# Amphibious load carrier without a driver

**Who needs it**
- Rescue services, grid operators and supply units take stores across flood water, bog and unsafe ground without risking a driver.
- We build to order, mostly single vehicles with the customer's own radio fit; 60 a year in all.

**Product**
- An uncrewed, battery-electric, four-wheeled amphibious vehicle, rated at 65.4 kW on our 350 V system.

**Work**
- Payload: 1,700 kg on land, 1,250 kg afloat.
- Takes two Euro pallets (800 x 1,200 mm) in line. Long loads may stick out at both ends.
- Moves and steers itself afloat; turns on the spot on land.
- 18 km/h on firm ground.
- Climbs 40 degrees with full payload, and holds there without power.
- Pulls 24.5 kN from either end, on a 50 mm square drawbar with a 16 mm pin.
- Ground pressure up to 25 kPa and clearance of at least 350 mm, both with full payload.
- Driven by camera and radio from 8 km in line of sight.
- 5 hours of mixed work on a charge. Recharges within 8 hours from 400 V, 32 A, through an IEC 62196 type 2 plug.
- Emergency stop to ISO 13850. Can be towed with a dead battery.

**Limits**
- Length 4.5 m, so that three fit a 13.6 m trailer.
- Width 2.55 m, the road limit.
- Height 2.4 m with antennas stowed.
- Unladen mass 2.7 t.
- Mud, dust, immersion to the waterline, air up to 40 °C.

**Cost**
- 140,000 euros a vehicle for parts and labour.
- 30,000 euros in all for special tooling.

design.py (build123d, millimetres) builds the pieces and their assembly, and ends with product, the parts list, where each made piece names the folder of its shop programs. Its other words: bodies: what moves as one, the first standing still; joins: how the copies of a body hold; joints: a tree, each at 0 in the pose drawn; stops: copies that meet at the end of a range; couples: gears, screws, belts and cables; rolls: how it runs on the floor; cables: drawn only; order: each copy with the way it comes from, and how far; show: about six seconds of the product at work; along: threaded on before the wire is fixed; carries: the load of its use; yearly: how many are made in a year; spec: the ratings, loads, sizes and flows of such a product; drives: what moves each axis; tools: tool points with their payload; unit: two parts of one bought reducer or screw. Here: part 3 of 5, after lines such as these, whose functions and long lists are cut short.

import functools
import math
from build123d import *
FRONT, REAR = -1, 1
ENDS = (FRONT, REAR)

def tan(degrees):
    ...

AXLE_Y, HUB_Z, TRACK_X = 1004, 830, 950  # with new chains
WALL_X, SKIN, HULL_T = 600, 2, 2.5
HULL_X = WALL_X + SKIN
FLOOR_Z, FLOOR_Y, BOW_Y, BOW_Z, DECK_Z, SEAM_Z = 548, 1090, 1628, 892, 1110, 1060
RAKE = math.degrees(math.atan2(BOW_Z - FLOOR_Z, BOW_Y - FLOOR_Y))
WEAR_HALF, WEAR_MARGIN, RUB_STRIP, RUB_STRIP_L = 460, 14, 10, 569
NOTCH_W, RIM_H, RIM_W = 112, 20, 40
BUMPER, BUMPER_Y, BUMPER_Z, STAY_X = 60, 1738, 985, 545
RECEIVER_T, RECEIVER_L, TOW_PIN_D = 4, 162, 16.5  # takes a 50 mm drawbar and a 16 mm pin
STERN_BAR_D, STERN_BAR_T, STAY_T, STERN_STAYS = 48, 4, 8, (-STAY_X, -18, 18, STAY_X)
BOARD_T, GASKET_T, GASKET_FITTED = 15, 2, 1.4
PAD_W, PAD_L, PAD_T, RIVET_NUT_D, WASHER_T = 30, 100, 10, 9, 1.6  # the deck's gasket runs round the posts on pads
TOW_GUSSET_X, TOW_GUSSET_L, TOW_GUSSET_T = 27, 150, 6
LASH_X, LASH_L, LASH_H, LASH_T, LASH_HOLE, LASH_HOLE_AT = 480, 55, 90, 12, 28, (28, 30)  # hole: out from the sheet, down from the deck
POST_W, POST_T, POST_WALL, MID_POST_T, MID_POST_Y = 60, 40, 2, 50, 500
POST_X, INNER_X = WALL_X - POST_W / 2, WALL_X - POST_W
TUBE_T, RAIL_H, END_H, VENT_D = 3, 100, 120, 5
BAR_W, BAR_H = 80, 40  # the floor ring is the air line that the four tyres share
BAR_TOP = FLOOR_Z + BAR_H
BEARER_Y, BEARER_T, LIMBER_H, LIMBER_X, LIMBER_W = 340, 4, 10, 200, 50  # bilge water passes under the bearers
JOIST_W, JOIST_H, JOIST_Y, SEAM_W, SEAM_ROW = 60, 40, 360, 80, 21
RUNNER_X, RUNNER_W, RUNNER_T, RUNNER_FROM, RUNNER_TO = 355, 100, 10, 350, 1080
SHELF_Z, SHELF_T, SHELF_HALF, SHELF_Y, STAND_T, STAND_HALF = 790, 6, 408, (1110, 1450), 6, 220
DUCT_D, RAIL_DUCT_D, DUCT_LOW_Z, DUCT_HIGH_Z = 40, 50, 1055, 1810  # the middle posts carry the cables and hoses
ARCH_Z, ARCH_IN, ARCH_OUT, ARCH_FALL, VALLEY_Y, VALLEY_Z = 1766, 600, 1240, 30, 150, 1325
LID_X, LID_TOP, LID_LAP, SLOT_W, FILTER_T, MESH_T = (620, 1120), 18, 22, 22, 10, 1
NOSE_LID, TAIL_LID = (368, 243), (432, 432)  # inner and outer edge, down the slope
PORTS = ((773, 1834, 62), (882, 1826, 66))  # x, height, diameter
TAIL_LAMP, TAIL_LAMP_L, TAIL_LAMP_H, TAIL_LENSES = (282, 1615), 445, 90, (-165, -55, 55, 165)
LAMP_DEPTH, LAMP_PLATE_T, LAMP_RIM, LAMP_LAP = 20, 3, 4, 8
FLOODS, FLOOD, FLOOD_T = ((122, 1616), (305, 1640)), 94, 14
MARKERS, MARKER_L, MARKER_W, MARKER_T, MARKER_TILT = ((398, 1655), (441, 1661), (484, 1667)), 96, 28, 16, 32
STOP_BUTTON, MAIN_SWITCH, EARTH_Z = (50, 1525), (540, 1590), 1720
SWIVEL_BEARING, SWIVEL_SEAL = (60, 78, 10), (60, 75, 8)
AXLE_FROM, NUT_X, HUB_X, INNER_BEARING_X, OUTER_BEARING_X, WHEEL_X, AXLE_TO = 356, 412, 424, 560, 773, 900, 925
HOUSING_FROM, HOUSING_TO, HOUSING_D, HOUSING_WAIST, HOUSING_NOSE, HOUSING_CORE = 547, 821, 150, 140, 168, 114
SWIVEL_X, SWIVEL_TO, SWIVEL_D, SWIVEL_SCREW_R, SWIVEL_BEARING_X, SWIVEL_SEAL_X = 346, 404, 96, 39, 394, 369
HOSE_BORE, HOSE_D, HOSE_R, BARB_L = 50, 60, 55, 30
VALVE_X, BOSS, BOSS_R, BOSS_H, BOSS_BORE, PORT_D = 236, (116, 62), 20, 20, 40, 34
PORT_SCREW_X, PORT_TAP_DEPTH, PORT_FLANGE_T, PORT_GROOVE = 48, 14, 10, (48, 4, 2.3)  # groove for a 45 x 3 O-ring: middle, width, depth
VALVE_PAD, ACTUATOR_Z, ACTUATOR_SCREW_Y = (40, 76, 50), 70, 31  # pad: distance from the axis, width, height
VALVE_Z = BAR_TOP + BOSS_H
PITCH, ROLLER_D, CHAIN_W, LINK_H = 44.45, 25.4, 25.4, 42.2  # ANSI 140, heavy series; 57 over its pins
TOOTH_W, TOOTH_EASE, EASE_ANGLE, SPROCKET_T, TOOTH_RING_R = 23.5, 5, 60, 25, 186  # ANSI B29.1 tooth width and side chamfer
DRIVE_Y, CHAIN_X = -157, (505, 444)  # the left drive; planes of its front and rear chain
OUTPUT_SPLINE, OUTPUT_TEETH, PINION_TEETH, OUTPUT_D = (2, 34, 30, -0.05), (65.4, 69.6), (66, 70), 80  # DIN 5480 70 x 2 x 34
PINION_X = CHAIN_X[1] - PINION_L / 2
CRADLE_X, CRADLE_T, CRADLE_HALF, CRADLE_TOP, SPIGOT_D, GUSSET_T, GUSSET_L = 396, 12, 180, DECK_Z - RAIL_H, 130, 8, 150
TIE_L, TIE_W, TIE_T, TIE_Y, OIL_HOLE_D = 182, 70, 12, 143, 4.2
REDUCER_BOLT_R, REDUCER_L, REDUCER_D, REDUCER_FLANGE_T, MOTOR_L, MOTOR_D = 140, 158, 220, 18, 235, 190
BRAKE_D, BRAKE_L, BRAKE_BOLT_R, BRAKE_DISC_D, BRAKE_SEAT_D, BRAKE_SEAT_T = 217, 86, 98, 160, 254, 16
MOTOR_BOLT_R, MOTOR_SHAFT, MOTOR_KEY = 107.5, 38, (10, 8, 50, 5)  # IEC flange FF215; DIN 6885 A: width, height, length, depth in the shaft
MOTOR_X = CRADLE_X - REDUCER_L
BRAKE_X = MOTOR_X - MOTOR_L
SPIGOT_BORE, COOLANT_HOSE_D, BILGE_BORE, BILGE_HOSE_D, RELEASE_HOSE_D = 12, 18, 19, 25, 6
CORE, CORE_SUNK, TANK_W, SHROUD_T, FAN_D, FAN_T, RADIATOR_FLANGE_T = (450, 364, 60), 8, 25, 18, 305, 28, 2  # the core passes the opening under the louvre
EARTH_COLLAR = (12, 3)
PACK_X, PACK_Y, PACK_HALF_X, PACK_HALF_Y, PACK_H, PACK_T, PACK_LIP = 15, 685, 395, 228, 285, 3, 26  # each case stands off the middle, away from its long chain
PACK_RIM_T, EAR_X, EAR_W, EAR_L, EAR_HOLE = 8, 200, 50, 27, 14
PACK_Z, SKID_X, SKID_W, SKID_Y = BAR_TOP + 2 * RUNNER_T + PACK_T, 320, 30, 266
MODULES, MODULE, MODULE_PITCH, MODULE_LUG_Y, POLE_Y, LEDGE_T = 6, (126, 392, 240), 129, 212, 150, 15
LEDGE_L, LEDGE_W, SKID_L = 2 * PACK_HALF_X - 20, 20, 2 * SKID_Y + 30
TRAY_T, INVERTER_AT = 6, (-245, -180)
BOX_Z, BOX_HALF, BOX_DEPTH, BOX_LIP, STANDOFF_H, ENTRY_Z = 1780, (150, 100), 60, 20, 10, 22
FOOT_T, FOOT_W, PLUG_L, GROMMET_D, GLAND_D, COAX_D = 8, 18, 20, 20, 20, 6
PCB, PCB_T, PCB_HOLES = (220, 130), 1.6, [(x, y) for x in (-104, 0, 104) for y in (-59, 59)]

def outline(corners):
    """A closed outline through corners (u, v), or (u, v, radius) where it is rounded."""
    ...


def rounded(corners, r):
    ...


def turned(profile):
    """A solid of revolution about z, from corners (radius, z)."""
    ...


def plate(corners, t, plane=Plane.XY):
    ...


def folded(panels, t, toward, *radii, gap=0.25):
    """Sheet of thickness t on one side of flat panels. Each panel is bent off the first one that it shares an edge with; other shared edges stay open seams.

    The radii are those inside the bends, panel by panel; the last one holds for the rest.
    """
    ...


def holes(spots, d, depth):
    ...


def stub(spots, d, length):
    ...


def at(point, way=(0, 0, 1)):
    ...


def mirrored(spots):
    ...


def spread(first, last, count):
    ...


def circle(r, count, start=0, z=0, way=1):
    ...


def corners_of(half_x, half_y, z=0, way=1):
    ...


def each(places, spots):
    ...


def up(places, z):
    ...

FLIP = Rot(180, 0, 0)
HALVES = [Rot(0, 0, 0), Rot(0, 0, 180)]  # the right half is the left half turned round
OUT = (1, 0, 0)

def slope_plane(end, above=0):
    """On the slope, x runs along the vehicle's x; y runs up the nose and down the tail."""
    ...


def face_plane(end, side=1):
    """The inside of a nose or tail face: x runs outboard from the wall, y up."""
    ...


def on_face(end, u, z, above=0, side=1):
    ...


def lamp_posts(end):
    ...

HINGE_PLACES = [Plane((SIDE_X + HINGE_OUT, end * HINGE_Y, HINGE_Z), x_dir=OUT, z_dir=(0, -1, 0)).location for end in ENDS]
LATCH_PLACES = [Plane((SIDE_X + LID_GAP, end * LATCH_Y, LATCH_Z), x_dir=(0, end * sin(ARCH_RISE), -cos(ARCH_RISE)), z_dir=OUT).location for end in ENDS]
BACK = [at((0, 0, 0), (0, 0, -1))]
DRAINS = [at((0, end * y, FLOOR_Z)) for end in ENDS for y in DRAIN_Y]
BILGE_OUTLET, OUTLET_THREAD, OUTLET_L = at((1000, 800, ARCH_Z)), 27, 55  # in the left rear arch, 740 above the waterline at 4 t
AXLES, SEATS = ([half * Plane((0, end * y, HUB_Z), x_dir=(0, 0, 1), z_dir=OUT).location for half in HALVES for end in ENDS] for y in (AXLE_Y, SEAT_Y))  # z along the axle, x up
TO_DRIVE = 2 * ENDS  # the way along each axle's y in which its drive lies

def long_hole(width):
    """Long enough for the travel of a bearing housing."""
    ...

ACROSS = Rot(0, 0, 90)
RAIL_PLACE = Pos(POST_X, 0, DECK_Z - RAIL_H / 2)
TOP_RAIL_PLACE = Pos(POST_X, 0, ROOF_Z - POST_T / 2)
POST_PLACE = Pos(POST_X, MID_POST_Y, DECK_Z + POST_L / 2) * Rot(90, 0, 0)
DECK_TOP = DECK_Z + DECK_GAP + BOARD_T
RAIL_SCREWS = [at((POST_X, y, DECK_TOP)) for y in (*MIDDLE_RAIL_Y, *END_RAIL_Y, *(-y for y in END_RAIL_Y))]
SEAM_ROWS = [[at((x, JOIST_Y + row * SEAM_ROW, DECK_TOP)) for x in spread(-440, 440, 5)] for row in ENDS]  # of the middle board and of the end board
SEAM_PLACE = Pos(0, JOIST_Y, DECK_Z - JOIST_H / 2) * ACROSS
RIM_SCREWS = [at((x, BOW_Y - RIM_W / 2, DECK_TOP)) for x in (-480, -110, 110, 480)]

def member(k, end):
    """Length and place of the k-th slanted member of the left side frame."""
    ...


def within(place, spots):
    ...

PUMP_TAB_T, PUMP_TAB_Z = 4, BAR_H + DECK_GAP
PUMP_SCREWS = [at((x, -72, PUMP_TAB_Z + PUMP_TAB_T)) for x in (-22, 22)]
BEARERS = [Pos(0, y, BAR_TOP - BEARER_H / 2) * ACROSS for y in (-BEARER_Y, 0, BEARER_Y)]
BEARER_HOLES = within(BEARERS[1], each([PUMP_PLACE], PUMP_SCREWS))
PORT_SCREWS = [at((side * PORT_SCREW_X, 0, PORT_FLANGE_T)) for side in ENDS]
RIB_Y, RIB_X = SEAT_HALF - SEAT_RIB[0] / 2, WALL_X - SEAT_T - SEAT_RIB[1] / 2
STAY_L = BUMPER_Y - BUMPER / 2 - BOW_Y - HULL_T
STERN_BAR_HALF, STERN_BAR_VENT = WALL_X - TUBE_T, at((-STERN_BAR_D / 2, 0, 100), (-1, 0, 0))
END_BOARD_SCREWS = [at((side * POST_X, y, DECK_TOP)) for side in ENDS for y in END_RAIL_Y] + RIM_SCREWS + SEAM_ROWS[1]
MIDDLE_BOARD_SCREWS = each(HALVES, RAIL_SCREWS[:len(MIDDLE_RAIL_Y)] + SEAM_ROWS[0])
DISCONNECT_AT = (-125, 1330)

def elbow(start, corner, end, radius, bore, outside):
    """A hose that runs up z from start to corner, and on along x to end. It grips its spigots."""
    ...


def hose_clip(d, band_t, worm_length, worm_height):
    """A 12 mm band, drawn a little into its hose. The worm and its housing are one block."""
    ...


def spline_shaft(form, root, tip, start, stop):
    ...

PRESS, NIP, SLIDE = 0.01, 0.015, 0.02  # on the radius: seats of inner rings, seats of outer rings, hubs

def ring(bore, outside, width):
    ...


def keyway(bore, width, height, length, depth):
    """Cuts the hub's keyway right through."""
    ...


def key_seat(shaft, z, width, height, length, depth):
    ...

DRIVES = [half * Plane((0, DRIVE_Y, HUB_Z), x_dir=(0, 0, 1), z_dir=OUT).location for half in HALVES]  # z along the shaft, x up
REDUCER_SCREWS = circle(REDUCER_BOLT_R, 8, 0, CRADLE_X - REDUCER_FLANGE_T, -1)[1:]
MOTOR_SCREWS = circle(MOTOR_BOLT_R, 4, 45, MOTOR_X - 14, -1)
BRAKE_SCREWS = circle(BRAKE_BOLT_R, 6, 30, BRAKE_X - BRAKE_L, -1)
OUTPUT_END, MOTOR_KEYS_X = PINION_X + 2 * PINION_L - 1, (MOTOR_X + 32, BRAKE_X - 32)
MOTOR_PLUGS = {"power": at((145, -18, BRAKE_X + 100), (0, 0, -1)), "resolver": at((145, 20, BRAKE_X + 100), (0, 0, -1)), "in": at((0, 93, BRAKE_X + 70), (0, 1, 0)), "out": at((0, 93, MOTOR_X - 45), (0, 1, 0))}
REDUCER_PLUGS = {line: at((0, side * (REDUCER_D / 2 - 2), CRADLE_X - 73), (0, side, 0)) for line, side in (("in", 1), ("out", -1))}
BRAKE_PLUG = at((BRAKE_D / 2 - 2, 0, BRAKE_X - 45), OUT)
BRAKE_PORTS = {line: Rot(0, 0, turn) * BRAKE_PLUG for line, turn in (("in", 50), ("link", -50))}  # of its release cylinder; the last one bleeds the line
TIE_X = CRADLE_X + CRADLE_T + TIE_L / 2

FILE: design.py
def make_reducer():
    with BuildPart() as part:
        x, r, flange, journal = MOTOR_X, REDUCER_D / 2, CRADLE_X - REDUCER_FLANGE_T, OUTPUT_D / 2 + 0.1
        add(turned([(30.1, x + 5), (90, x + 5), (90, x), (125, x), (125, x + 15), (92, x + 15), (92, x + 50), (r, x + 56), (r, flange), (155, flange), (155, CRADLE_X), (SPIGOT_D / 2, CRADLE_X),
                    (SPIGOT_D / 2, CRADLE_X + 16), (journal, CRADLE_X + 16), (journal, CRADLE_X - 18), (82, CRADLE_X - 18), (82, x + 35), (30.1, x + 35)]))
        stub(REDUCER_PLUGS.values(), SPIGOT_BORE, PLUG_L)  # of its water jacket
        holes(REDUCER_SCREWS, 13, 20)
        holes(MOTOR_SCREWS, 12, 32)
    return part.part


def make_reducer_output():
    with BuildPart() as part:
        r = OUTPUT_TEETH[1] / 2
        add(turned([(0, MOTOR_X + 70), (80, MOTOR_X + 70), (80, CRADLE_X - 18.05), (OUTPUT_D / 2, CRADLE_X - 18.05), (OUTPUT_D / 2, PINION_X), (r, PINION_X), (r, OUTPUT_END - 1), (r - 1, OUTPUT_END), (0, OUTPUT_END)]))
        spline_shaft(OUTPUT_SPLINE, *OUTPUT_TEETH, PINION_X, OUTPUT_END)
        holes([Pos(0, 0, OUTPUT_END)], 16, 34)
    return part.part


def make_reducer_input():
    with BuildPart() as part:
        x, bore = MOTOR_X, MOTOR_SHAFT / 2 + SLIDE
        add(turned([(bore, x + 6), (30, x + 6), (30, x + 35.05), (45, x + 35.05), (45, x + 69.5), (0, x + 69.5), (0, x + 63), (bore, x + 63)]))
        with Locations((0, 0, x)):
            Box(22.4, MOTOR_KEY[0] + 0.05, 63, align=(Align.MIN, Align.CENTER, Align.MIN), mode=Mode.SUBTRACT)
    return part.part

def make_motor():
    with BuildPart() as part:
        r, back = MOTOR_D / 2, BRAKE_X
        add(turned([(20.1, back), (BRAKE_SEAT_D / 2, back), (BRAKE_SEAT_D / 2, back + BRAKE_SEAT_T), (r, back + BRAKE_SEAT_T), (r, MOTOR_X - 14), (125, MOTOR_X - 14), (125, MOTOR_X), (89.97, MOTOR_X), (89.97, MOTOR_X + 4), (20.1, MOTOR_X + 4),
                    (20.1, MOTOR_X - 25), (55, MOTOR_X - 25), (55, back + 25), (20.1, back + 25)]))
        with Locations((122, 0, back + 145)):  # terminal box
            Box(88, 100, 90)
        for name, d in (("power", 28), ("resolver", 14), ("in", SPIGOT_BORE), ("out", SPIGOT_BORE)):
            stub([MOTOR_PLUGS[name] * Pos(0, 0, -8)], d, PLUG_L + 8)
        holes(MOTOR_SCREWS, 13.5, 15)
        holes(BRAKE_SCREWS, 8, BRAKE_L + BRAKE_SEAT_T)
        holes(circle(MOTOR_BOLT_R, 4, 45, back), 22, BRAKE_SEAT_T)  # the flange's bolts and their driver pass here
    return part.part


def make_motor_rotor():
    with BuildPart() as part:
        r, back = MOTOR_SHAFT / 2, BRAKE_X
        add(turned([(0, back - 60), (r - 1, back - 60), (r, back - 59), (r, back), (20, back), (20, back + 25.05), (54, back + 25.05), (54, MOTOR_X - 25.05), (20, MOTOR_X - 25.05), (20, MOTOR_X + 4),
                    (r, MOTOR_X + 4), (r, MOTOR_X + 59), (r - 1, MOTOR_X + 60), (0, MOTOR_X + 60)]))
        for x in MOTOR_KEYS_X:
            key_seat(MOTOR_SHAFT, x, *MOTOR_KEY)
    return part.part


def make_brake():
    """It holds 4 t on 40 degrees with a fifth to spare, and slips below the rating of the reducer. For towing, the hand pump in the left bay lifts it without any current."""
    with BuildPart() as part:
        x, r, room = BRAKE_X, BRAKE_D / 2, BRAKE_DISC_D / 2 + 2
        add(turned([(0, x - BRAKE_L), (r, x - BRAKE_L, 3), (r, x), (31, x), (31, x - 10), (room, x - 10), (room, x - 20.2), (31, x - 20.2), (31, x - 65), (0, x - 65)]))
        stub([BRAKE_PLUG, *BRAKE_PORTS.values()], 12, PLUG_L)
        holes(BRAKE_SCREWS, 9, BRAKE_L)
    return part.part


def make_brake_disc():
    with BuildPart() as part:
        x, bore = BRAKE_X, MOTOR_SHAFT / 2 + SLIDE
        add(turned([(bore, x - 58), (30, x - 58), (30, x - 20.1), (BRAKE_DISC_D / 2, x - 20.1), (BRAKE_DISC_D / 2, x - 10.1), (30, x - 10.1), (30, x - 6), (bore, x - 6)]))
        keyway(MOTOR_SHAFT, *MOTOR_KEY)
    return part.part


# ---- Air: swivels, hoses and valves join the tyres to the floor ring
SWIVEL_SCREWS = [at((0, y, SWIVEL_X - 3), (0, 0, -1)) for y in (-SWIVEL_SCREW_R, SWIVEL_SCREW_R)]
STEADY_SCREWS = [at((BAR_TOP + RUNNER_T + 3 - HUB_Z, y, SWIVEL_X + 24), OUT) for y in (-40, 40)]
VALVES = each(HALVES, [Pos(VALVE_X, end * AXLE_Y, VALVE_Z) for end in ENDS])
FILL_VALVE, SENSOR = Pos(0, -AXLE_Y, VALVE_Z), Pos(0, AXLE_Y, VALVE_Z)
HOSE_RISE, HOSE_LEG, HOSE_REACH = HUB_Z - VALVE_Z, 33, SWIVEL_X - 4 - VALVE_X
VALVE_PLUG, SENSOR_PLUG = at((-75, 0, ACTUATOR_Z + 32)), at((0, 0, 90))
ACTUATOR_SCREWS = [at((-VALVE_PAD[0] - 6, side * ACTUATOR_SCREW_Y, ACTUATOR_Z), (-1, 0, 0)) for side in ENDS]
HOSE_CLAMPS = [at((0, 0, HOSE_RISE - HOSE_R - 24)), Plane((HOSE_REACH - 21, 0, HOSE_RISE), x_dir=(0, 1, 0), z_dir=OUT).location]


def swivel_bores():
    """From the bearing's end, as (radius, z)."""
    bearing, seal = SWIVEL_BEARING[1] / 2 - NIP, SWIVEL_SEAL[1] / 2 - NIP
    return [(bearing + 0.5, SWIVEL_TO), (bearing, SWIVEL_TO - 0.5), (bearing, SWIVEL_BEARING_X), (seal, SWIVEL_BEARING_X), (seal, SWIVEL_SEAL_X), (32, SWIVEL_SEAL_X), (32, AXLE_FROM - 3), (21, AXLE_FROM - 3)]


def make_swivel():
    with BuildPart() as part:
        r, barb = SWIVEL_D / 2, HOSE_BORE / 2
        add(turned([(21, SWIVEL_X - BARB_L), (barb - 1.5, SWIVEL_X - BARB_L), (barb, SWIVEL_X - BARB_L + 3), (barb, SWIVEL_X), (r - 1, SWIVEL_X), (r, SWIVEL_X + 1), (r, SWIVEL_TO), *swivel_bores()]))
        holes(SWIVEL_SCREWS, 6, 18)
    return part.part


def make_swivel_seal():
    return ring(*SWIVEL_SEAL)


def make_swivel_inner_ring():
    return ring(SWIVEL_BEARING[0], sum(SWIVEL_BEARING[:2]) / 2 - 0.1, SWIVEL_BEARING[2])


def make_swivel_outer_ring():
    return ring(sum(SWIVEL_BEARING[:2]) / 2, *SWIVEL_BEARING[1:])


def make_swivel_steady():
    """Keeps the swivel from turning with the axle. The slots in its foot let it follow the axle when the chain is tensioned."""
    with BuildPart() as part:
        foot = BAR_TOP + RUNNER_T + 3 - HUB_Z
        add(folded([[(foot, -72, SWIVEL_X), (foot, 72, SWIVEL_X), (20, 52, SWIVEL_X), (44, 22, SWIVEL_X), (44, -22, SWIVEL_X), (20, -52, SWIVEL_X)],
                    [(foot, -72, SWIVEL_X), (foot, 72, SWIVEL_X), (foot, 72, SWIVEL_X + 38), (foot, -72, SWIVEL_X + 38)]], 3, (0, 0, -1)))
        extrude(Plane.XY.offset(SWIVEL_X) * outline([(foot + 30, -48, 8), (foot + 30, 48, 8), (-55, 28, 8), (-55, -28, 8)]), 5, both=True, mode=Mode.SUBTRACT)
        with BuildSketch(Plane.XY.offset(SWIVEL_X)):
            Circle(HOSE_BORE / 2 + 3)
            with GridLocations(0, 2 * SWIVEL_SCREW_R, 1, 2):
                SlotCenterToCenter(4, 6.6)
        extrude(amount=-3, mode=Mode.SUBTRACT)
        with BuildSketch(*(Plane(spot.position, x_dir=(0, 0, -1), z_dir=OUT) for spot in STEADY_SCREWS)):
            add(long_hole(7))
        extrude(amount=-3, mode=Mode.SUBTRACT)
    return part.part


def make_elbow_hose():
    return elbow(HOSE_RISE - HOSE_R - HOSE_LEG, HOSE_RISE, HOSE_REACH, HOSE_R, HOSE_BORE, HOSE_D)


def make_hose_clamp():
    return hose_clip(HOSE_D, 0.8, 22, 8)


def port_flange():
    """Lies on an air boss, with a pilot in its bore and an O-ring round it."""
    with BuildPart() as part:
        middle, width, depth = PORT_GROOVE
        with BuildSketch():
            RectangleRounded(*BOSS, BOSS_R)
        extrude(amount=PORT_FLANGE_T)
        add(turned([(0, -6), (BOSS_BORE / 2 - 1.3, -6), (BOSS_BORE / 2 - 0.3, -5), (BOSS_BORE / 2 - 0.3, 0), (0, 0)]))
        add(ring(middle - width, middle + width, depth), mode=Mode.SUBTRACT)
        Hole(PORT_D / 2)
        holes(PORT_SCREWS, 9, PORT_FLANGE_T)
    return part.part


def make_tyre_valve():
    """It is bolted down bare, and gets its actuator afterwards."""
    with BuildPart() as part:
        top, bore = HOSE_RISE - HOSE_R - HOSE_LEG - 2, PORT_D / 2
        add(port_flange())
        add(turned([(bore, PORT_FLANGE_T), (28, PORT_FLANGE_T), (28, 35), (35, 45), (35, 95), (28, 105), (28, top), (HOSE_BORE / 2, top), (HOSE_BORE / 2, top + BARB_L), (bore, top + BARB_L)]))
        reach, width, height = VALVE_PAD
        with Locations((10 - reach, 0, ACTUATOR_Z)):
            Box(20, width, height)
        holes(ACTUATOR_SCREWS, 5, 20)
    return part.part


def make_valve_actuator():
    with BuildPart() as part:
        reach, width, height = VALVE_PAD
        with Locations((-reach - 3, 0, ACTUATOR_Z)):
            Box(6, width, height)
        with Locations((-reach - 39, 0, ACTUATOR_Z)):
            Box(66, 46, 64)
        stub([VALVE_PLUG], 12, PLUG_L)
        holes(ACTUATOR_SCREWS, 5.5, 6)
    return part.part


def make_fill_valve():
    with BuildPart() as part:
        add(make_tyre_valve())
        stub([at((0, 30, 70), (0, 1, 0))], 36, 45)  # vent with its silencer
    return part.part


def make_pressure_sensor():
    with BuildPart() as part:
        add(port_flange())
        add(turned([(0, PORT_FLANGE_T), (28, PORT_FLANGE_T), (28, 50), (15, 55), (15, 90), (0, 90)]))
        stub([SENSOR_PLUG], 12, PLUG_L)
    return part.part


# ---- Bought units in sealed cases: size, place, and plugs by name
def on_wall(y, z):
    return Plane((HULL_X, y, z), x_dir=(0, 1, 0), z_dir=OUT).location


def plugs_on_top(names, columns, pitch, h):
    rows = -(-len(names) // columns)
    return {name: at(((k % columns - (columns - 1) / 2) * pitch[0], ((rows - 1) / 2 - k // columns) * pitch[1], h)) for k, name in enumerate(names)}


WALL_SMALL, WALL_LARGE, FLOOR_UNIT, RESCUE_UNIT = (162, 124), (222, 164), (150, 130), (90, 100)
STATIONS = [on_wall(-140, 1540), on_wall(140, 1540), on_wall(0, BOX_Z), Pos(900, 0, VALLEY_Z + SKIN), Pos(1085, 0, VALLEY_Z + SKIN)]
EARTH_PLACE, EARTH_PLUG = on_wall(MID_POST_Y, EARTH_Z) * Pos(0, 0, -SKIN), {"earth": at((WALL_SMALL[0] / 2, 40, 35), OUT)}
RELAY_LINES = ["blower", "valve 4", "left inverter", "bilge", "right inverter", "valve 1", "front pack", "left brake", "rear pack", "valve 2",
               "fill", "right brake", "valve 3", "sensor", "power box", "right trunk", "supply", "left trunk", "oiler"]
HV_Z = 1003
UNITS = {
    "Inverter": ((240, 230, 120), Pos(*INVERTER_AT, BAR_TOP + TRAY_T), {
        "dc": at((-80, 60, 120)), "control": at((-80, 0, 120)), "in": at((0, -70, 120)), "power": at((80, 38, 120)), "resolver": at((80, 0, 120)), "out": at((80, -30, 120))}),
    "Power box": ((480, 230, 240), Pos(DISCONNECT_AT[0], DISCONNECT_AT[1] - 30, SHELF_Z), {
        **{name: at((x, -115, HV_Z - SHELF_Z), (0, -1, 0)) for name, x in (("left", -200), ("charger", -115), ("rear", 85), ("front", 165), ("right", 215))},
        "converter": at((240, 0, 160), OUT), "control": at((240, -70, 200), OUT)}),
    "Converter": ((150, 200, 80), Pos(290, 1300, SHELF_Z), {"in": at((-30, 0, 80)), "out": at((40, -60, 80))}),
    "Relay box": ((220, 200, 150), Pos(280, -1290, SHELF_Z), plugs_on_top(RELAY_LINES, 5, (40, 46), 150)),
    "Blower": ((170, 200, 85), Pos(0, -1230, SHELF_Z), {"supply": at((60, 60, 85))}),
    "Chain oiler": ((110, 130, 150), Pos(-315, -1290, SHELF_Z), {**{f"chain {k + 1}": at((39 - 26 * k, 40, 150)) for k in range(4)}, "lead": at((0, -45, 150))}),
    "Radio": ((*WALL_SMALL, 60), STATIONS[0], plugs_on_top(["coax", "data"], 2, (80, 0), 60)),
    "Computer": ((*WALL_SMALL, 60), STATIONS[1], plugs_on_top(["thermal", "zoom", "satellite", "right eye", "board", "radio", "release", "left eye"], 4, (38, 60), 60) | EARTH_PLUG),
    "Buffer battery": ((*FLOOR_UNIT, 150), STATIONS[3], {"lead": at((0, -30, 150))}),
    "Release pump": ((*RESCUE_UNIT, 110), STATIONS[4], {"hose": at((-28, -32, 110)), "switch": at((-28, 32, 110))}),
    "Jump socket": ((*RESCUE_UNIT, 70), HALVES[1] * STATIONS[4], {"lead": at((-30, -32, 70))}),
    "Branch box": ((*WALL_SMALL, 60), HALVES[1] * STATIONS[0], plugs_on_top(["charger", "tail", "trunk", "head", "fan", "pump", "jump", "pilot"], 4, (38, 60), 60)),
    "Charging socket": ((*WALL_SMALL, 60), HALVES[1] * STATIONS[1], {"lead": at((WALL_SMALL[0] / 2, -15, 35), OUT), "pilot": at((-57, -30, 60))} | EARTH_PLUG),
    "Charger": ((420, 220, 100), HALVES[1] * STATIONS[2], {
        "dc": at((-210, DUCT_HIGH_Z - BOX_Z, 63), (-1, 0, 0)), "mains": at((210, -60, 80), OUT), "control": at((-210, -60, 80), (-1, 0, 0))}),
    "Coolant pump": ((*FLOOR_UNIT, 200), HALVES[1] * STATIONS[3], {"in": at((50, 30, 200)), "out": at((-50, 30, 200)), "lead": at((0, -40, 200))}),
}


def feet(name, z=FOOT_T, way=1):
    w, l = WALL_LARGE if name == "Charger" else UNITS[name][0][:2]
    return corners_of((w + FOOT_W) / 2, l / 2 - 12, z, way)


def foot_screws(*names, z=FOOT_T, way=1):
    return [UNITS[name][1] * spot for name in names for spot in feet(name, z, way)]


HUNG = ("Radio", "Computer", "Buffer battery", "Branch box", "Charging socket", "Charger", "Coolant pump", "Release pump", "Jump socket")  # screwed from behind into tapped feet
BOX_SCREWS = feet("Charger", -SKIN, -1)
WALL_SCREWS = foot_screws("Radio", "Computer", z=-SKIN, way=-1) + each(STATIONS[2:3], BOX_SCREWS)
BAY_SCREWS = foot_screws("Buffer battery", "Release pump", z=-SKIN, way=-1)


def unit(name, fins=0, plug_d=22, hoses=()):
    (w, l, h), _, plugs = UNITS[name]
    with BuildPart() as part:
        with BuildSketch():
            RectangleRounded(w + 2 * FOOT_W, l, 6)
        extrude(amount=FOOT_T)
        with BuildSketch():
            RectangleRounded(w, l, 10)
        extrude(amount=h)
        if fins:
            with Locations((0, 0, h)), GridLocations((w - 40) / fins, 0, fins, 1):
                Box((w - 40) / fins / 2, l, 20, mode=Mode.SUBTRACT)
        for line, plug in plugs.items():
            stub([plug * Pos(0, 0, -2)], SPIGOT_BORE if line in hoses else plug_d, PLUG_L + 2)
        holes(feet(name), 6 if name in HUNG else 6.6, FOOT_T)
    return part.part


def make_inverter():
    return unit("Inverter", hoses=("in", "out"))


def make_converter():
    return unit("Converter")


def make_relay_box():
    return unit("Relay box")


def make_radio():
    return unit("Radio")


def make_computer():
    return unit("Computer")


def make_buffer_battery():
    return unit("Buffer battery")


def make_branch_box():
    return unit("Branch box")


def make_coolant_pump():
    return unit("Coolant pump", hoses=("in", "out"))


def make_release_pump():
    """Behind the left side lid. It lifts both brakes for towing, and its dump valve lets them close again."""
    with BuildPart() as part:
        top = UNITS["Release pump"][0][2]
        add(unit("Release pump", plug_d=12))
        with Locations((15, 0, top)):  # plunger with its knob
            add(turned([(0, 0), (7, 0), (7, 45), (24, 45), (24, 65, 8), (0, 65)]))
        stub([at((RESCUE_UNIT[0] / 2, 0, top - 25), OUT)], 26, 18)  # dump valve
    return part.part


def make_jump_socket():
    """Behind the right side lid. It feeds the start rail from another vehicle."""
    with BuildPart() as part:
        add(unit("Jump socket", plug_d=14))
        stub([Pos(10, 8, UNITS["Jump socket"][0][2])], 56, 30)  # under its cap
    return part.part


def make_chain_oiler():
    with BuildPart() as part:
        add(unit("Chain oiler", plug_d=10))
        stub([Pos(0, 0, UNITS["Chain oiler"][0][2])], 45, 14)  # filler cap
    return part.part


def make_charger():
    return unit("Charger", 20)


def make_charging_socket():
    with BuildPart() as part:
        add(unit("Charging socket"))
        stub([Pos(0, 0, 60)], 70, 30)  # IEC 62196 type 2 inlet under its cap
    return part.part


def make_power_box():
    with BuildPart() as part:
        add(unit("Power box", plug_d=30))
        with Locations((0, 30, 250)):  # service disconnect
            Box(110, 60, 20)
    return part.part


def make_blower():
    with BuildPart() as part:
        add(unit("Blower"))
        stub([at((0, -70, 140), (0, 1, 0))], 220, 60)  # side channel
        stub([at((0, -10, 150), (0, 1, 0))], 120, 55)  # motor
        stub([at((-85, 40, 45), (-1, 0, 0))], 60, 70)  # inlet filter
        outlet = at((0, 100, HUB_Z - SHELF_Z), (0, 1, 0))
        stub([outlet], HOSE_BORE, -UNITS["Blower"][1].position.Y - 100 - AXLE_Y - HOSE_REACH + BARB_L)
        holes([outlet], PORT_D, 80)
    return part.part


PUMP_PLUG, PUMP_OUTLET = at((0, -32, 95), (0, -1, 0)), at((0, 40, 30), (0, 1, 0))


def make_bilge_pump():
    with BuildPart() as part:
        add(turned([(0, 0), (45, 0), (45, 50), (34, 60), (34, 125, 8), (0, 125)]))
        with Locations((0, -58, PUMP_TAB_Z + PUMP_TAB_T / 2)):
            Box(64, 50, PUMP_TAB_T)
        stub([PUMP_PLUG], 10, PLUG_L)
        stub([PUMP_OUTLET], BILGE_BORE, PLUG_L)
        holes(PUMP_SCREWS, 6.6, 5)
    return part.part


def grommet(hole, bore, t):
    """In a sheet that lies from z = -t to 0."""
    return turned([(bore / 2, 2), (hole / 2 + 2, 2), (hole / 2 + 2, 0), (hole / 2, 0), (hole / 2, -t), (hole / 2 + 1, -t), (hole / 2 - 1, -t - 2), (bore / 2, -t - 2)])


def make_wall_grommet():
    return grommet(DUCT_D, DUCT_D - 6, SKIN + POST_WALL)


def make_rail_grommet():
    return grommet(RAIL_DUCT_D, RAIL_DUCT_D - 6, TUBE_T)


def make_post_grommet():
    return grommet(DUCT_D, DUCT_D - 6, TUBE_T)


def make_grommet():
    return grommet(GROMMET_D, COAX_D, SKIN)


def make_cable_gland():
    with BuildPart() as part:
        add(hexagon(24, 5))
        add(turned([(0, -9), (GLAND_D / 2, -9), (GLAND_D / 2, 5), (11.5, 5), (11.5, 22, 4), (0, 22)]))
        Hole(6.25)  # its sealing ring closes on each cable
    return part.part


def make_gland_nut():
    with BuildPart() as part:
        add(hexagon(26, 6))
        Hole(GLAND_D / 2)
    return part.part


EARTH_BARREL = at((0, 10, 3.6), (0, 1, 0))


def make_earth_lug():
    with BuildPart() as part:
        add(plate(rounded([(-6, -6), (6, -6), (6, 14), (-6, 14)], 4), 1))
        stub([EARTH_BARREL], 7, 14)
        Hole(3.2)
    return part.part


def make_earth_stud():
    """Welded to a middle post, through a hole in the wall. It is capped in painting, so that the lug lies on its bare collar."""
    d, height = EARTH_COLLAR
    return turned([(0, 0), (d / 2, 0), (d / 2, height), (3, height), (3, height + 12), (0, height + 12)])


def make_bilge_outlet():
    r, barb = OUTLET_THREAD / 2, BILGE_BORE / 2
    return turned([(barb - 2, -4), (21, -4), (23, 0), (r, 0), (r, 25), (barb, 25), (barb, OUTLET_L - 3), (barb - 1, OUTLET_L), (barb - 2, OUTLET_L)])


def make_outlet_nut():
    with BuildPart() as part:
        add(hexagon(38, 10))
        Hole(OUTLET_THREAD / 2)
    return part.part


CORE_BACK = -CORE_SUNK - CORE[2]
RADIATOR_PLUGS = {**{line: at((side * (CORE[0] - TANK_W) / 2, -150, CORE_BACK), (0, 0, -1)) for line, side in (("in", 1), ("out", -1))},
                  "fan": at((0, 1 - FAN_D / 2, CORE_BACK - SHROUD_T - FAN_T / 2), (0, -1, 0))}
RADIATOR_FLANGE = (LID_X[1] - LID_X[0], TAIL_LID[0] - LID_TOP)


def make_radiator():
    """It drops into the tail from outside, and hangs by its flange; its hoses and lead are long enough to be undone there. The filler cap is the top of the circuit.

    The shrouded fan draws 0.4 m3/s through the nose louvre against 270 Pa, and blows it out through the whole core: 9.5 kW at 35 K, for 8.8 kW of loss at rated power.
    """
    with BuildPart() as part:
        with BuildSketch():
            RectangleRounded(*RADIATOR_FLANGE, 4)
        extrude(amount=RADIATOR_FLANGE_T)
        with BuildSketch():
            RectangleRounded(*CORE[:2], 6)
        extrude(amount=CORE_BACK)
        with BuildSketch(Plane.XY.offset(-CORE_SUNK)):
            RectangleRounded(CORE[0] - 4, CORE[1] - 4, 4)
        extrude(amount=CORE_SUNK + RADIATOR_FLANGE_T, mode=Mode.SUBTRACT)
        with Locations((0, 0, -CORE_SUNK)), GridLocations(18, 0, 22, 1):  # fins
            Box(9, CORE[1] - 20, 8, mode=Mode.SUBTRACT)
        stub([Pos((TANK_W - CORE[0]) / 2 + 2, -150, -CORE_SUNK)], TANK_W - 3, CORE_SUNK - 1)  # filler cap
        with BuildSketch(Plane.XY.offset(CORE_BACK)):  # shroud
            Rectangle(CORE[0] - 2 * TANK_W, CORE[1] - 4)
        extrude(amount=-SHROUD_T)
        with BuildSketch(Plane.XY.offset(CORE_BACK)):
            Rectangle(CORE[0] - 2 * TANK_W - 4, CORE[1] - 8)
        extrude(amount=2 - SHROUD_T, mode=Mode.SUBTRACT)
        with Locations((0, 0, CORE_BACK - SHROUD_T - FAN_T)):  # fan, without its blades
            Cylinder(FAN_D / 2, FAN_T, align=(Align.CENTER, Align.CENTER, Align.MIN))
            Cylinder(FAN_D / 2 - 4, FAN_T + 2, align=(Align.CENTER, Align.CENTER, Align.MIN), mode=Mode.SUBTRACT)
            Cylinder(55, FAN_T + SHROUD_T - 6, align=(Align.CENTER, Align.CENTER, Align.MIN))
            Box(FAN_D - 4, 10, 4, align=(Align.CENTER, Align.CENTER, Align.MIN))
        stub(RADIATOR_PLUGS.values(), SPIGOT_BORE, PLUG_L)
        holes(corners_of(*((size - LID_LAP) / 2 for size in RADIATOR_FLANGE)), 5.5, 5)
    return part.part


# ---- Cameras behind the ports of the left nose
CAMERA_Y, CAMERA_L, CAMERA_SHELF_T = 1432, 150, 6
CAMERA_SHELF_Z = ARCH_Z + SKIN + CAMERA_SHELF_T
CAMERAS = [Pos(x, -CAMERA_Y, CAMERA_SHELF_Z) for x, _, _ in PORTS]
CAMERA_SCREWS = [at((0, y, -CAMERA_SHELF_T), (0, 0, -1)) for y in (50, 110)]
CAMERA_SHELF_SCREWS = [at((x, -y, ARCH_Z), (0, 0, -1)) for x, _, _ in PORTS for y in (1140, 1215)]


def camera(k):
    with BuildPart() as part:
        _, z, d = PORTS[k]
        axis = z - CAMERA_SHELF_Z
        with Locations((0, 30, 0)):
            Box(66, CAMERA_L - 30, axis + 32, align=(Align.CENTER, Align.MIN, Align.MIN))
        stub([at((0, 0, axis), (0, 1, 0))], d - 8, 30)
        holes([at((0, 0, axis), (0, 1, 0))], d - 18, 3)
        stub([at((0, CAMERA_L, axis), (0, 1, 0))], 14, PLUG_L)
        holes(CAMERA_SCREWS, 6, 18)
    return part.part


def make_thermal_camera():
    return camera(0)


def make_zoom_camera():
    return camera(1)


def make_camera_shelf():
    with BuildPart() as part:
        left, right = PORTS[0][0] - 35, PORTS[1][0] + 35
        add(plate(rounded([(left, 25 - CAMERA_Y), (right, 25 - CAMERA_Y), (right, -1120), (left, -1120)], 8), -CAMERA_SHELF_T, Plane.XY.offset(CAMERA_SHELF_Z)))
        holes(each(CAMERAS, CAMERA_SCREWS), 6.6, 10)
        holes(CAMERA_SHELF_SCREWS, 6, 12)
    return part.part


# ---- Shelves and trays in the hull
SHELF_SCREWS = [at((x, y, SHELF_Z)) for x in (-200, 200) for y in (SHELF_Y[0] + 35, SHELF_Y[1] - 16)]


def make_shelf_stand():
    """Narrow enough for the axle sprockets to pass."""
    with BuildPart() as part:
        top = SHELF_Z - SHELF_T
        rows = [(FLOOR_Y + (top - STAND_T - FLOOR_Z) / tan(RAKE), top), (SHELF_Y[0], top), (SHELF_Y[0], FLOOR_Z + (SHELF_Y[0] + STAND_T - FLOOR_Y) * tan(RAKE))]
        add(folded([[(-STAND_HALF, y, z), (STAND_HALF, y, z), (STAND_HALF, v, w), (-STAND_HALF, v, w)] for (y, z), (v, w) in zip(rows, rows[1:])], STAND_T, (0, 0, -1)))
        holes([at((x, SHELF_Y[0], 675), (0, 1, 0)) for x in (-110, 110)], 140, STAND_T)
        holes([Pos(x, sum(SHELF_Y) / 2 + 10, top) for x in (-110, 110)], 170, STAND_T)
        holes(SHELF_SCREWS, 6, 12)
        tips = foot_screws("Power box", "Converter") + each(HALVES[1:], foot_screws("Relay box", "Blower"))
        holes([tip for tip in tips if abs(tip.position.X) < STAND_HALF], 10, 22)
    return part.part


def shelf(end, *names):
    with BuildPart() as part:
        with BuildSketch(Plane.XY.offset(SHELF_Z)):
            with Locations((0, end * sum(SHELF_Y) / 2)):
                RectangleRounded(2 * SHELF_HALF, SHELF_Y[1] - SHELF_Y[0], 10)
        extrude(amount=-SHELF_T)
        holes(each([HALVES[end == FRONT]], SHELF_SCREWS), 6.6, 10)
        holes(foot_screws(*names), 6, 15)
    return part.part


def make_bow_shelf():
    return shelf(FRONT, "Relay box", "Blower", "Chain oiler")


def make_stern_shelf():
    return shelf(REAR, "Power box", "Converter")


def make_inverter_tray():
    with BuildPart() as part:
        with BuildSketch(Plane.XY.offset(BAR_TOP)):
            with Locations(INVERTER_AT):
                RectangleRounded(290, 316, 10)
                RectangleRounded(200, 170, 20, mode=Mode.SUBTRACT)
        extrude(amount=TRAY_T)
        holes(foot_screws("Inverter"), 6, 15)
    return part.part


PACKS = each(HALVES, [Pos(-PACK_X, PACK_Y, PACK_Z)])
SKID_SCREWS = each([Pos(PACK_X, 0)], corners_of(SKID_X, SKID_Y, -PACK_T))
RUNNERS = [Pos(side * RUNNER_X, end * (RUNNER_FROM + RUNNER_TO) / 2, BAR_TOP + RUNNER_T / 2) * Rot(0 if end > 0 else 180, 0 if side > 0 else 180, 0) for side in ENDS for end in ENDS]


def make_runner():
    """Flat bar that carries a battery case and a swivel steady. Turned over, it fits all four corners."""
    with BuildPart() as part:
        Box(RUNNER_W, RUNNER_TO - RUNNER_FROM, RUNNER_T)
        holes(within(RUNNERS[3], each(PACKS[:1], SKID_SCREWS[2:])), 10, 30)
        holes(within(RUNNERS[3], each(SEATS[1:2], STEADY_SCREWS)), 6, 30)
    return part.part


# ---- Battery: two cases of six modules, all in series. Each case has a contactor in both poles, and a plug that parts it in the middle.
MODULE_X = [(k - (MODULES - 1) / 2) * MODULE_PITCH for k in range(MODULES)]
MODULE_PLACES = [Pos(x, 0) * HALVES[k % 2] for k, x in enumerate(MODULE_X)]
MODULE_SCREWS = [at((0, end * MODULE_LUG_Y, LEDGE_T + 12)) for end in ENDS]
POLE_TOP, LINK_T = MODULE[2] + 8, 3
POLE_SCREWS = [at((0, end * POLE_Y, POLE_TOP + LINK_T)) for end in ENDS]
LINK_PLACES = [Pos(x + MODULE_PITCH / 2, POLE_Y * (-1) ** k, POLE_TOP) for k, x in enumerate(MODULE_X[:-1]) if k != MODULES // 2 - 1]
LUG_PLACES = [Pos(x, -POLE_Y, POLE_TOP) for x in (MODULE_X[0], MODULE_X[-1])] + [Pos(side * MODULE_PITCH / 2, POLE_Y, POLE_TOP) * HALVES[1] for side in ENDS]
PACK_LID_Z = PACK_H + GASKET_FITTED
PACK_WALL_H, PACK_OUTSIDE = PACK_H - PACK_RIM_T, (PACK_HALF_X + PACK_LIP, PACK_HALF_Y + PACK_LIP)
PACK_SCREWS = each(HALVES, [at((x, y, PACK_LID_Z + PACK_T)) for x, y in (*((x, PACK_OUTSIDE[1] - 9) for x in spread(-402, 402, 7)), *((PACK_OUTSIDE[0] - 9, y) for y in spread(-122, 122, 3)))])
PACK_VENT, SENSE_PLUG, SENSE_L = Pos(200, 0, PACK_LID_Z + PACK_T), Pos(35, 70, MODULE[2]), 12
SOCKET_PLACE, PACK_PLUG_PLACE = Pos(PACK_X - 40, -40, PACK_LID_Z + PACK_T), Pos(-150, 65, PACK_LID_Z + PACK_T)
TERMINALS_D, TERMINALS_L, SOCKET_FLANGE_T, CONTACTOR_CASE = 50, 42, 5, (170, 84, 70)
SOCKET_SCREWS = [at((x, y, SOCKET_FLANGE_T)) for x in (-CONTACTOR_CASE[0] - 52, 42) for y in (-32, 32)]
PACK_PLUG_SCREWS = corners_of(42, 22, SOCKET_FLANGE_T)
LID_FITTING_SCREWS = each([SOCKET_PLACE], SOCKET_SCREWS) + each([PACK_PLUG_PLACE], PACK_PLUG_SCREWS)
SOCKET_PLUGS = {"power": at((0, 0, 25)), "monitor": at((0, 40, 25))}


def make_pack_tray():
    with BuildPart() as part:
        rows = [(-PACK_HALF_Y, PACK_WALL_H), (-PACK_HALF_Y, 0), (PACK_HALF_Y, 0), (PACK_HALF_Y, PACK_WALL_H)]
        panels = [[(-PACK_HALF_X, y, z), (PACK_HALF_X, y, z), (PACK_HALF_X, v, w), (-PACK_HALF_X, v, w)] for (y, z), (v, w) in zip(rows, rows[1:])]
        add(folded([panels[k] for k in (1, 0, 2)], PACK_T, (0, 0, -1), 4))
    return part.part


def make_pack_end():
    y = PACK_HALF_Y + PACK_T
    return plate([(-y, -PACK_T, 7), (y, -PACK_T, 7), (y, PACK_WALL_H), (-y, PACK_WALL_H)], PACK_T, Plane.YZ.offset(PACK_HALF_X))


def make_pack_rim():
    """One closed seat for the gasket, welded tight to the walls. The case is hoisted by its four ears."""
    with BuildPart() as part:
        (x, y), half = PACK_OUTSIDE, EAR_W / 2
        side = [(x, y, 10), *(corner for ear in (EAR_X, -EAR_X) for corner in ((ear + half, y, 4), (ear + half, y + EAR_L, 12), (ear - half, y + EAR_L, 12), (ear - half, y, 4))), (-x, y, 10)]
        with BuildSketch(Plane.XY.offset(PACK_WALL_H)):
            add(outline(side + [(-u, -v, r) for u, v, r in side]))
            RectangleRounded(2 * PACK_HALF_X, 2 * PACK_HALF_Y, 5, mode=Mode.SUBTRACT)
        extrude(amount=PACK_RIM_T)
        holes(PACK_SCREWS, 5, 20)
        holes(corners_of(EAR_X, y + 11, PACK_H), EAR_HOLE, PACK_RIM_T)
    return part.part


def make_pack_vent():
    with BuildPart() as part:
        add(hexagon(27, 4))
        add(turned([(6, -10), (GLAND_D / 2, -10), (GLAND_D / 2, 4), (13, 4), (13, 14, 3), (0, 14), (0, 4), (6, 4)]))
    return part.part


def make_pack_ledge():
    with BuildPart() as part:
        Box(LEDGE_L, LEDGE_W, LEDGE_T)
        holes([Pos(x, 0) for x in MODULE_X], 8, LEDGE_T)
    return part.part


def make_pack_skid():
    with BuildPart() as part:
        Box(SKID_W, SKID_L, RUNNER_T)
        holes([Pos(0, end * SKID_Y) for end in ENDS], 11, RUNNER_T)
    return part.part


def make_pack_lid():
    with BuildPart() as part:
        with BuildSketch(Plane.XY.offset(PACK_LID_Z)):
            RectangleRounded(2 * PACK_OUTSIDE[0], 2 * PACK_OUTSIDE[1], 10)
        extrude(amount=PACK_T)
        holes(PACK_SCREWS, 5.5, 5)
        holes([SOCKET_PLACE, PACK_PLUG_PLACE], TERMINALS_D + 6, 5)
        holes([PACK_VENT], GLAND_D + 0.5, 5)
        holes(LID_FITTING_SCREWS, 6.4, 10)
    return part.part


def make_pack_gasket():
    with BuildPart() as part:
        with BuildSketch(Plane.XY.offset(PACK_LID_Z)):
            RectangleRounded(2 * PACK_OUTSIDE[0], 2 * PACK_OUTSIDE[1], 10)
            RectangleRounded(2 * PACK_HALF_X, 2 * PACK_HALF_Y, 5, mode=Mode.SUBTRACT)
        extrude(amount=-GASKET_T)
        holes(PACK_SCREWS, 6, 8)
    return part.part


def make_module():
    with BuildPart() as part:
        Box(*MODULE, align=(Align.CENTER, Align.CENTER, Align.MIN))
        with Locations((0, 0, LEDGE_T + 6)):
            Box(50, 2 * MODULE_LUG_Y + 22, 12)
        stub([Pos(0, end * POLE_Y, MODULE[2]) for end in ENDS], 24, 8)
        stub([SENSE_PLUG], 14, SENSE_L)
        holes(MODULE_SCREWS, 9, 13)
        holes(POLE_SCREWS, 8, 19)
    return part.part


def make_busbar():
    with BuildPart() as part:
        with BuildSketch():
            SlotCenterToCenter(MODULE_PITCH, 26)
        extrude(amount=LINK_T)
        holes([Pos(end * MODULE_PITCH / 2, 0) for end in ENDS], 9, 5)
    return part.part


def make_cable_lug():
    with BuildPart() as part:
        add(plate(rounded([(-10, -10), (10, -10), (10, 26), (-10, 26)], 3), LINK_T))
        stub([at((0, 20, 7), (0, 1, 0))], 13, 25)
        holes([Pos(0, 0)], 8.4, 5)
    return part.part

def make_pack_socket():
    """Sealed onto the lid. Its two contactors lie between the modules and the socket, which is dead unless the stop loop and the interlock are closed."""
    with BuildPart() as part:
        length, width, height = CONTACTOR_CASE
        add(plate(rounded([(-length - 62, -46), (52, -46), (52, 56), (-length - 62, 56)], 8), SOCKET_FLANGE_T))
        with Locations((-5, 12, 15)):
            Box(70, 80, 20)
        with BuildSketch():
            with Locations((-40 - length / 2, 0)):
                RectangleRounded(length, width, 10)
        extrude(amount=height)
        stub(BACK, TERMINALS_D, TERMINALS_L)
        stub([SOCKET_PLUGS["power"]], 30, PLUG_L)
        stub([SOCKET_PLUGS["monitor"]], 14, PLUG_L)
        holes(SOCKET_SCREWS, 5.5, 6)
    return part.part


def make_pack_disconnect():
    with BuildPart() as part:
        with BuildSketch():
            RectangleRounded(104, 68, 8)
        extrude(amount=SOCKET_FLANGE_T)
        with BuildSketch():
            RectangleRounded(60, 44, 6)
        extrude(amount=30)
        stub(BACK, TERMINALS_D, TERMINALS_L)
        holes(PACK_PLUG_SCREWS, 5.5, 6)
    return part.part


def make_pack_plug():
    """It is pulled before a case is hoisted, plugged or opened."""
    with BuildPart() as part:
        with BuildSketch(Plane.XY.offset(12)):
            RectangleRounded(68, 52, 10)
        extrude(amount=38)
        with BuildSketch(Plane.XY.offset(12)):
            RectangleRounded(60.2, 44.2, 6.1)
        extrude(amount=18, mode=Mode.SUBTRACT)
        with Locations((0, 0, 59)):  # handle
            Box(60, 12, 18)
        with Locations((0, 0, 56)):
            Box(44, 12, 12, mode=Mode.SUBTRACT)
    return part.part


# ---- Control box on the left wall: x to the rear, y up, z outboard
BOX_PLACE = STATIONS[2]
BOX_LID, BOX_LID_Z = (2 * BOX_HALF[0] + 12, 2 * (BOX_HALF[1] + BOX_LIP)), BOX_DEPTH + GASKET_FITTED
BOX_LID_SCREWS = [at((x, end * (BOX_HALF[1] + 11), BOX_LID_Z + SKIN)) for end in ENDS for x in (-130, 0, 130)]
ENTRIES = {name: at((x, y, ENTRY_Z), (x // BOX_HALF[0] if abs(x) == BOX_HALF[0] else 0, y // BOX_HALF[1] if abs(y) == BOX_HALF[1] else 0, 0)) for name, x, y in (
    ("trunk", -BOX_HALF[0], DUCT_HIGH_Z - BOX_Z), ("head", -BOX_HALF[0], -40), ("tail", BOX_HALF[0], 40), ("stop", BOX_HALF[0], 3), ("switch", BOX_HALF[0], -36), ("computer", 50, -BOX_HALF[1]))}


def make_control_box():
    with BuildPart() as part:
        x, y = BOX_HALF[0] - SKIN, BOX_HALF[1] - SKIN
        base = [(-x, -y, SKIN), (x, -y, SKIN), (x, y, SKIN), (-x, y, SKIN)]
        walls = [[a, b, (*b[:2], BOX_DEPTH), (*a[:2], BOX_DEPTH)] for a, b in zip(base, base[1:] + base[:1])]
        lips = [[(-x, j * y, BOX_DEPTH), (x, j * y, BOX_DEPTH), (x, j * (y + BOX_LIP + SKIN), BOX_DEPTH), (-x, j * (y + BOX_LIP + SKIN), BOX_DEPTH)] for j in ENDS]
        add(folded([base, *walls, *lips], SKIN, (0, 0, -1)))  # its four corner seams are filled with sealant
        holes(BOX_SCREWS, 8.7, 6)
        holes([Pos(*p) for p in PCB_HOLES], 4.2, 4)
        holes(ENTRIES.values(), GLAND_D + 0.5, 4)
        holes(BOX_LID_SCREWS, 5.4, 7)
    return part.part


def make_control_lid():
    with BuildPart() as part:
        with BuildSketch(Plane.XY.offset(BOX_LID_Z)):
            RectangleRounded(*BOX_LID, 5)
        extrude(amount=SKIN)
        holes(BOX_LID_SCREWS, 4.5, 5)
    return part.part


def make_control_gasket():
    with BuildPart() as part:
        with BuildSketch(Plane.XY.offset(BOX_LID_Z)):
            RectangleRounded(*BOX_LID, 5)
            RectangleRounded(2 * BOX_HALF[0] - 16, 2 * BOX_HALF[1] - 16, 5, mode=Mode.SUBTRACT)
        extrude(amount=-GASKET_T)
        holes(BOX_LID_SCREWS, 5, 6)
    return part.part


def make_control_board():
    with BuildPart() as part:
        with BuildSketch():
            Rectangle(*PCB)
        extrude(amount=PCB_T)
        holes([Pos(*p) for p in PCB_HOLES], 3.2, 5)
    return part.part


# ---- Standard parts
HEADS = {"ISO4762": {4: (7, 4), 5: (8.5, 5), 6: (10, 6), 8: (13, 8), 10: (16, 10), 12: (18, 12)}, "ISO7380": {4: (7.6, 2.2), 5: (9.5, 2.75), 6: (10.5, 3.3)},
         "ISO7045": {3: (5.6, 2.4)}, "ISO4017": {8: (13, 5.3), 12: (18, 7.5), 16: (24, 10)}}
NUTS = {"ISO4035": {12: (18, 6), 16: (24, 8)}, "ISO7040": {6: (10, 7)}}
CLINCH = {4: (5.4, 7.9, 2), 5: (6.4, 8.7, 2), 6: (8.7, 11, 4)}


def hexagon(across, height):
    with BuildPart() as part:
        with BuildSketch():
            RegularPolygon(across / 2, 6, major_radius=False)
        extrude(amount=height)
    return part.part


@functools.cache
def standard(name):
    kind, size = name.split()
    d, length = ([float(v) for v in size.lstrip("M").split("x")] + [0])[:2]
    r = d / 2
    with BuildPart() as part:
        if kind == "RIVET":
            head = [(0.875 * d, 0), (0.65 * d, 0.38 * d), (0.25 * d, 0.6 * d), (0, 0.6 * d)]
            add(turned([(r, 0), *head, *((u, -length - v) for u, v in head[::-1]), (r, -length)]))
        elif kind in HEADS:
            across, height = HEADS[kind][d]
            crown = [(across / 2, height)] if kind == "ISO4762" else [(across / 2, 0.2 * height), (across / 4, height)]
            add(hexagon(across, height) if kind == "ISO4017" else turned([(0, 0), (across / 2, 0), *crown, (0, height)]))
            stub(BACK, d, length)
        elif kind in NUTS:
            add(hexagon(*NUTS[kind][d]))
            Hole(r)
        elif kind == "ISO7089":
            add(ring(*{6: (6.4, 12, WASHER_T), 8: (8.4, 16, WASHER_T), 12: (13, 24, 2.5), 16: (17, 30, 3)}[d]))
        elif kind == "CLINCH":
            shank, body, height = CLINCH[d]
            add(turned([(r, -0.9), (shank / 2, -0.9), (shank / 2, 0), (body / 2, 0), (body / 2, height), (r, height)]))
        elif kind == "STANDOFF":
            add(ring(d, {3: 4.2, 4: 7.1}[d], length))
        elif kind == "ORING":
            Torus(r + length / 2, length / 2)
        else:  # set screw
            stub(BACK, d, length)
    return part.part


# ---- Where the copies lie
HERE, SIDES = [Pos()], (1, -1)  # left, right
CORNERS = [(end, side) for side in SIDES for end in ENDS]
HINGES, LATCHES, HOSES = each(HALVES, HINGE_PLACES), each(HALVES, LATCH_PLACES), VALVES + [FILL_VALVE * Rot(0, 0, -90)]
PACK_MODULES = each(PACKS, MODULE_PLACES)
NOSE_LOUVRE = [slope_plane(FRONT, 2 * SKIN).location * Rot(0, 180, 0)]
TAIL_LOUVRES = [slope_plane(REAR, SKIN).location * Pos(x, 0, z) for x, z in ((0, 0), (-sum(LID_X), RADIATOR_FLANGE_T))]
FLOOD_PLACES = [on_face(FRONT, *spot, -LAMP_DEPTH, side) for side in SIDES for spot in FLOODS]
MARKER_PLACES = [on_face(FRONT, *spot, -LAMP_DEPTH, side) * Rot(0, 0, side * MARKER_TILT) for side in SIDES for spot in MARKERS]
TAIL_LAMP_PLACES = [on_face(REAR, *TAIL_LAMP, -LAMP_DEPTH, side) for side in SIDES]
LAMP_POSTS = [on_face(end, *spot, SKIN, side) * FLIP for end, side in CORNERS for spot in lamp_posts(end)]
PACK_LID_SCREWS, SOCKET_SPOTS = each(PACKS, PACK_SCREWS), each(PACKS, LID_FITTING_SCREWS)
BOARD_POSTS = [BOX_PLACE * Pos(*spot) for spot in PCB_HOLES]
DECK_SPOTS = each(HALVES, END_BOARD_SCREWS) + MIDDLE_BOARD_SCREWS
PORTS_OF_RING, ACTUATORS = each(HALVES, [Pos(x, AXLE_Y, VALVE_Z) for x in (-VALVE_X, 0, VALVE_X)]), VALVES + [FILL_VALVE]
JACK_RIBS, SEAT_RIBS = ([seat * Pos(0, sign * toward * RIB_Y, RIB_X) for seat, toward in zip(SEATS, TO_DRIVE)] for sign in (1, -1))
JACKS = [axle * at((0, toward * HOUSING_D / 2, RIB_X), (0, toward, 0)) for axle, toward in zip(AXLES, TO_DRIVE)]  # where each jack screw bears on its housing
CHAIN_PLAY = (CHAIN_W - TOOTH_W) / 2 - 0.05  # the chains run against one flank of the teeth


def under(places, z):
    """Places that lie deeper by z, and face the other way."""
    return [place * FLIP for place in up(places, -z)]


def both(spots):
    return spots + mirrored(spots)


def rows(*functions):
    return both([spot for end in ENDS for function in functions for spot in function(end)])


def behind_faces(end, depth):
    return [face_plane(end, side).offset(end * side * depth).location for side in SIDES]


PLACES = {
    "Hull side": HALVES, "Drain boss": DRAINS, "Drain seal": under(DRAINS, HULL_T), "Rub strip": [Pos(side * (WALL_X - RUB_STRIP_L / 2), -BOW_Y - HULL_T - RUB_STRIP / 2, BOW_Z + 8) * ACROSS for side in SIDES],
    "Side air bar": each(HALVES, [Pos(WALL_X - BAR_W / 2, 0, FLOOR_Z + BAR_H / 2) * Rot(0, 90, 0)]),
    "End air bar": each(HALVES, [Pos(0, AXLE_Y, FLOOR_Z + BAR_H / 2) * ACROSS * Rot(0, 90, 0)]),
    "Air boss": PORTS_OF_RING,
    "Floor bearer": BEARERS, "Bearer pad": [Pos(side * LIMBER_X, bearer.position.Y, FLOOR_Z + LIMBER_H / 2) for bearer in BEARERS for side in SIDES],
    "Runner": RUNNERS, "Inverter tray": HALVES, "Cradle": DRIVES, "Axle seat": SEATS, "Seat rib": SEAT_RIBS, "Jack rib": JACK_RIBS, "Shelf stand": HALVES,
    "Cradle gusset": each(DRIVES, [Plane((BAR_TOP - HUB_Z, y * (CRADLE_HALF - 5), CRADLE_X), x_dir=OUT, z_dir=(0, 1, 0)).location for y in ENDS]),
    "Cradle tie": each(HALVES, [Pos(TIE_X, DRIVE_Y + end * TIE_Y, CRADLE_TOP - TIE_T / 2) for end in ENDS]),
    "Tow gusset": each(HALVES, [Pos(side * TOW_GUSSET_X, 0) for side in SIDES]),
    "Lashing eye": each(HALVES, [Pos(side * LASH_X, 0) for side in SIDES]),
    "Deck pad": each(HALVES, [Pos(INNER_X - PAD_W / 2, end * y, DECK_Z - PAD_T / 2) for end in ENDS for y in (MID_POST_Y, BOW_Y - RIM_W - PAD_L / 2)]),
    "Rivet nut": up(each(HALVES, RAIL_SCREWS) + each(HALVES, SEAM_ROWS[0] + SEAM_ROWS[1]), DECK_Z - DECK_TOP) + up(each(BEARERS, BEARER_HOLES), BAR_H - PUMP_TAB_Z - PUMP_TAB_T),
    "Deck spacer": up(each(HALVES, RIM_SCREWS), DECK_Z - DECK_TOP),
    "Deck rail": each(HALVES, [RAIL_PLACE]), "Top rail": each(HALVES, [TOP_RAIL_PLACE]), "Deck rim": HALVES,
    "End member": each(HALVES, [Pos(0, BOW_Y - RIM_W / 2, DECK_Z - RIM_H - END_H / 2) * ACROSS]),
    "Joist": each(HALVES, [Pos(0, AXLE_Y, DECK_Z - JOIST_H / 2) * ACROSS]), "Seam joist": each(HALVES, [SEAM_PLACE]),
    "Middle post": each(HALVES, [Pos(0, -2 * MID_POST_Y) * POST_PLACE, POST_PLACE]),
    **{name: each(HALVES, [member(k, end)[1] for end in ENDS]) for k, name in enumerate(("Brow", "Cheek", "Leg"), 1)},
    "Bumper": [Pos(0, -BUMPER_Y, BUMPER_Z) * ACROSS], "Bumper cap": both([at((WALL_X - TUBE_T, -BUMPER_Y, BUMPER_Z), OUT)]),
    "Bumper stay": [Pos(x, -BOW_Y - HULL_T - STAY_L / 2, BUMPER_Z) for x in (-STAY_X, 0, STAY_X)],
    "Tow receiver": [half * Pos(0, BOW_Y + HULL_T + RECEIVER_L / 2, BUMPER_Z - BUMPER - drop) for half, drop in zip(HALVES[::-1], (0, 8))],
    "Stern bar": [Plane((0, BUMPER_Y, BUMPER_Z), x_dir=(0, 0, 1), z_dir=OUT).location], "Stern bar cap": both([at((STERN_BAR_HALF, BUMPER_Y, BUMPER_Z), OUT)]),
    "Stern stay": [Plane((x, BUMPER_Y, BUMPER_Z), x_dir=(0, 1, 0), z_dir=OUT).location for x in STERN_STAYS],
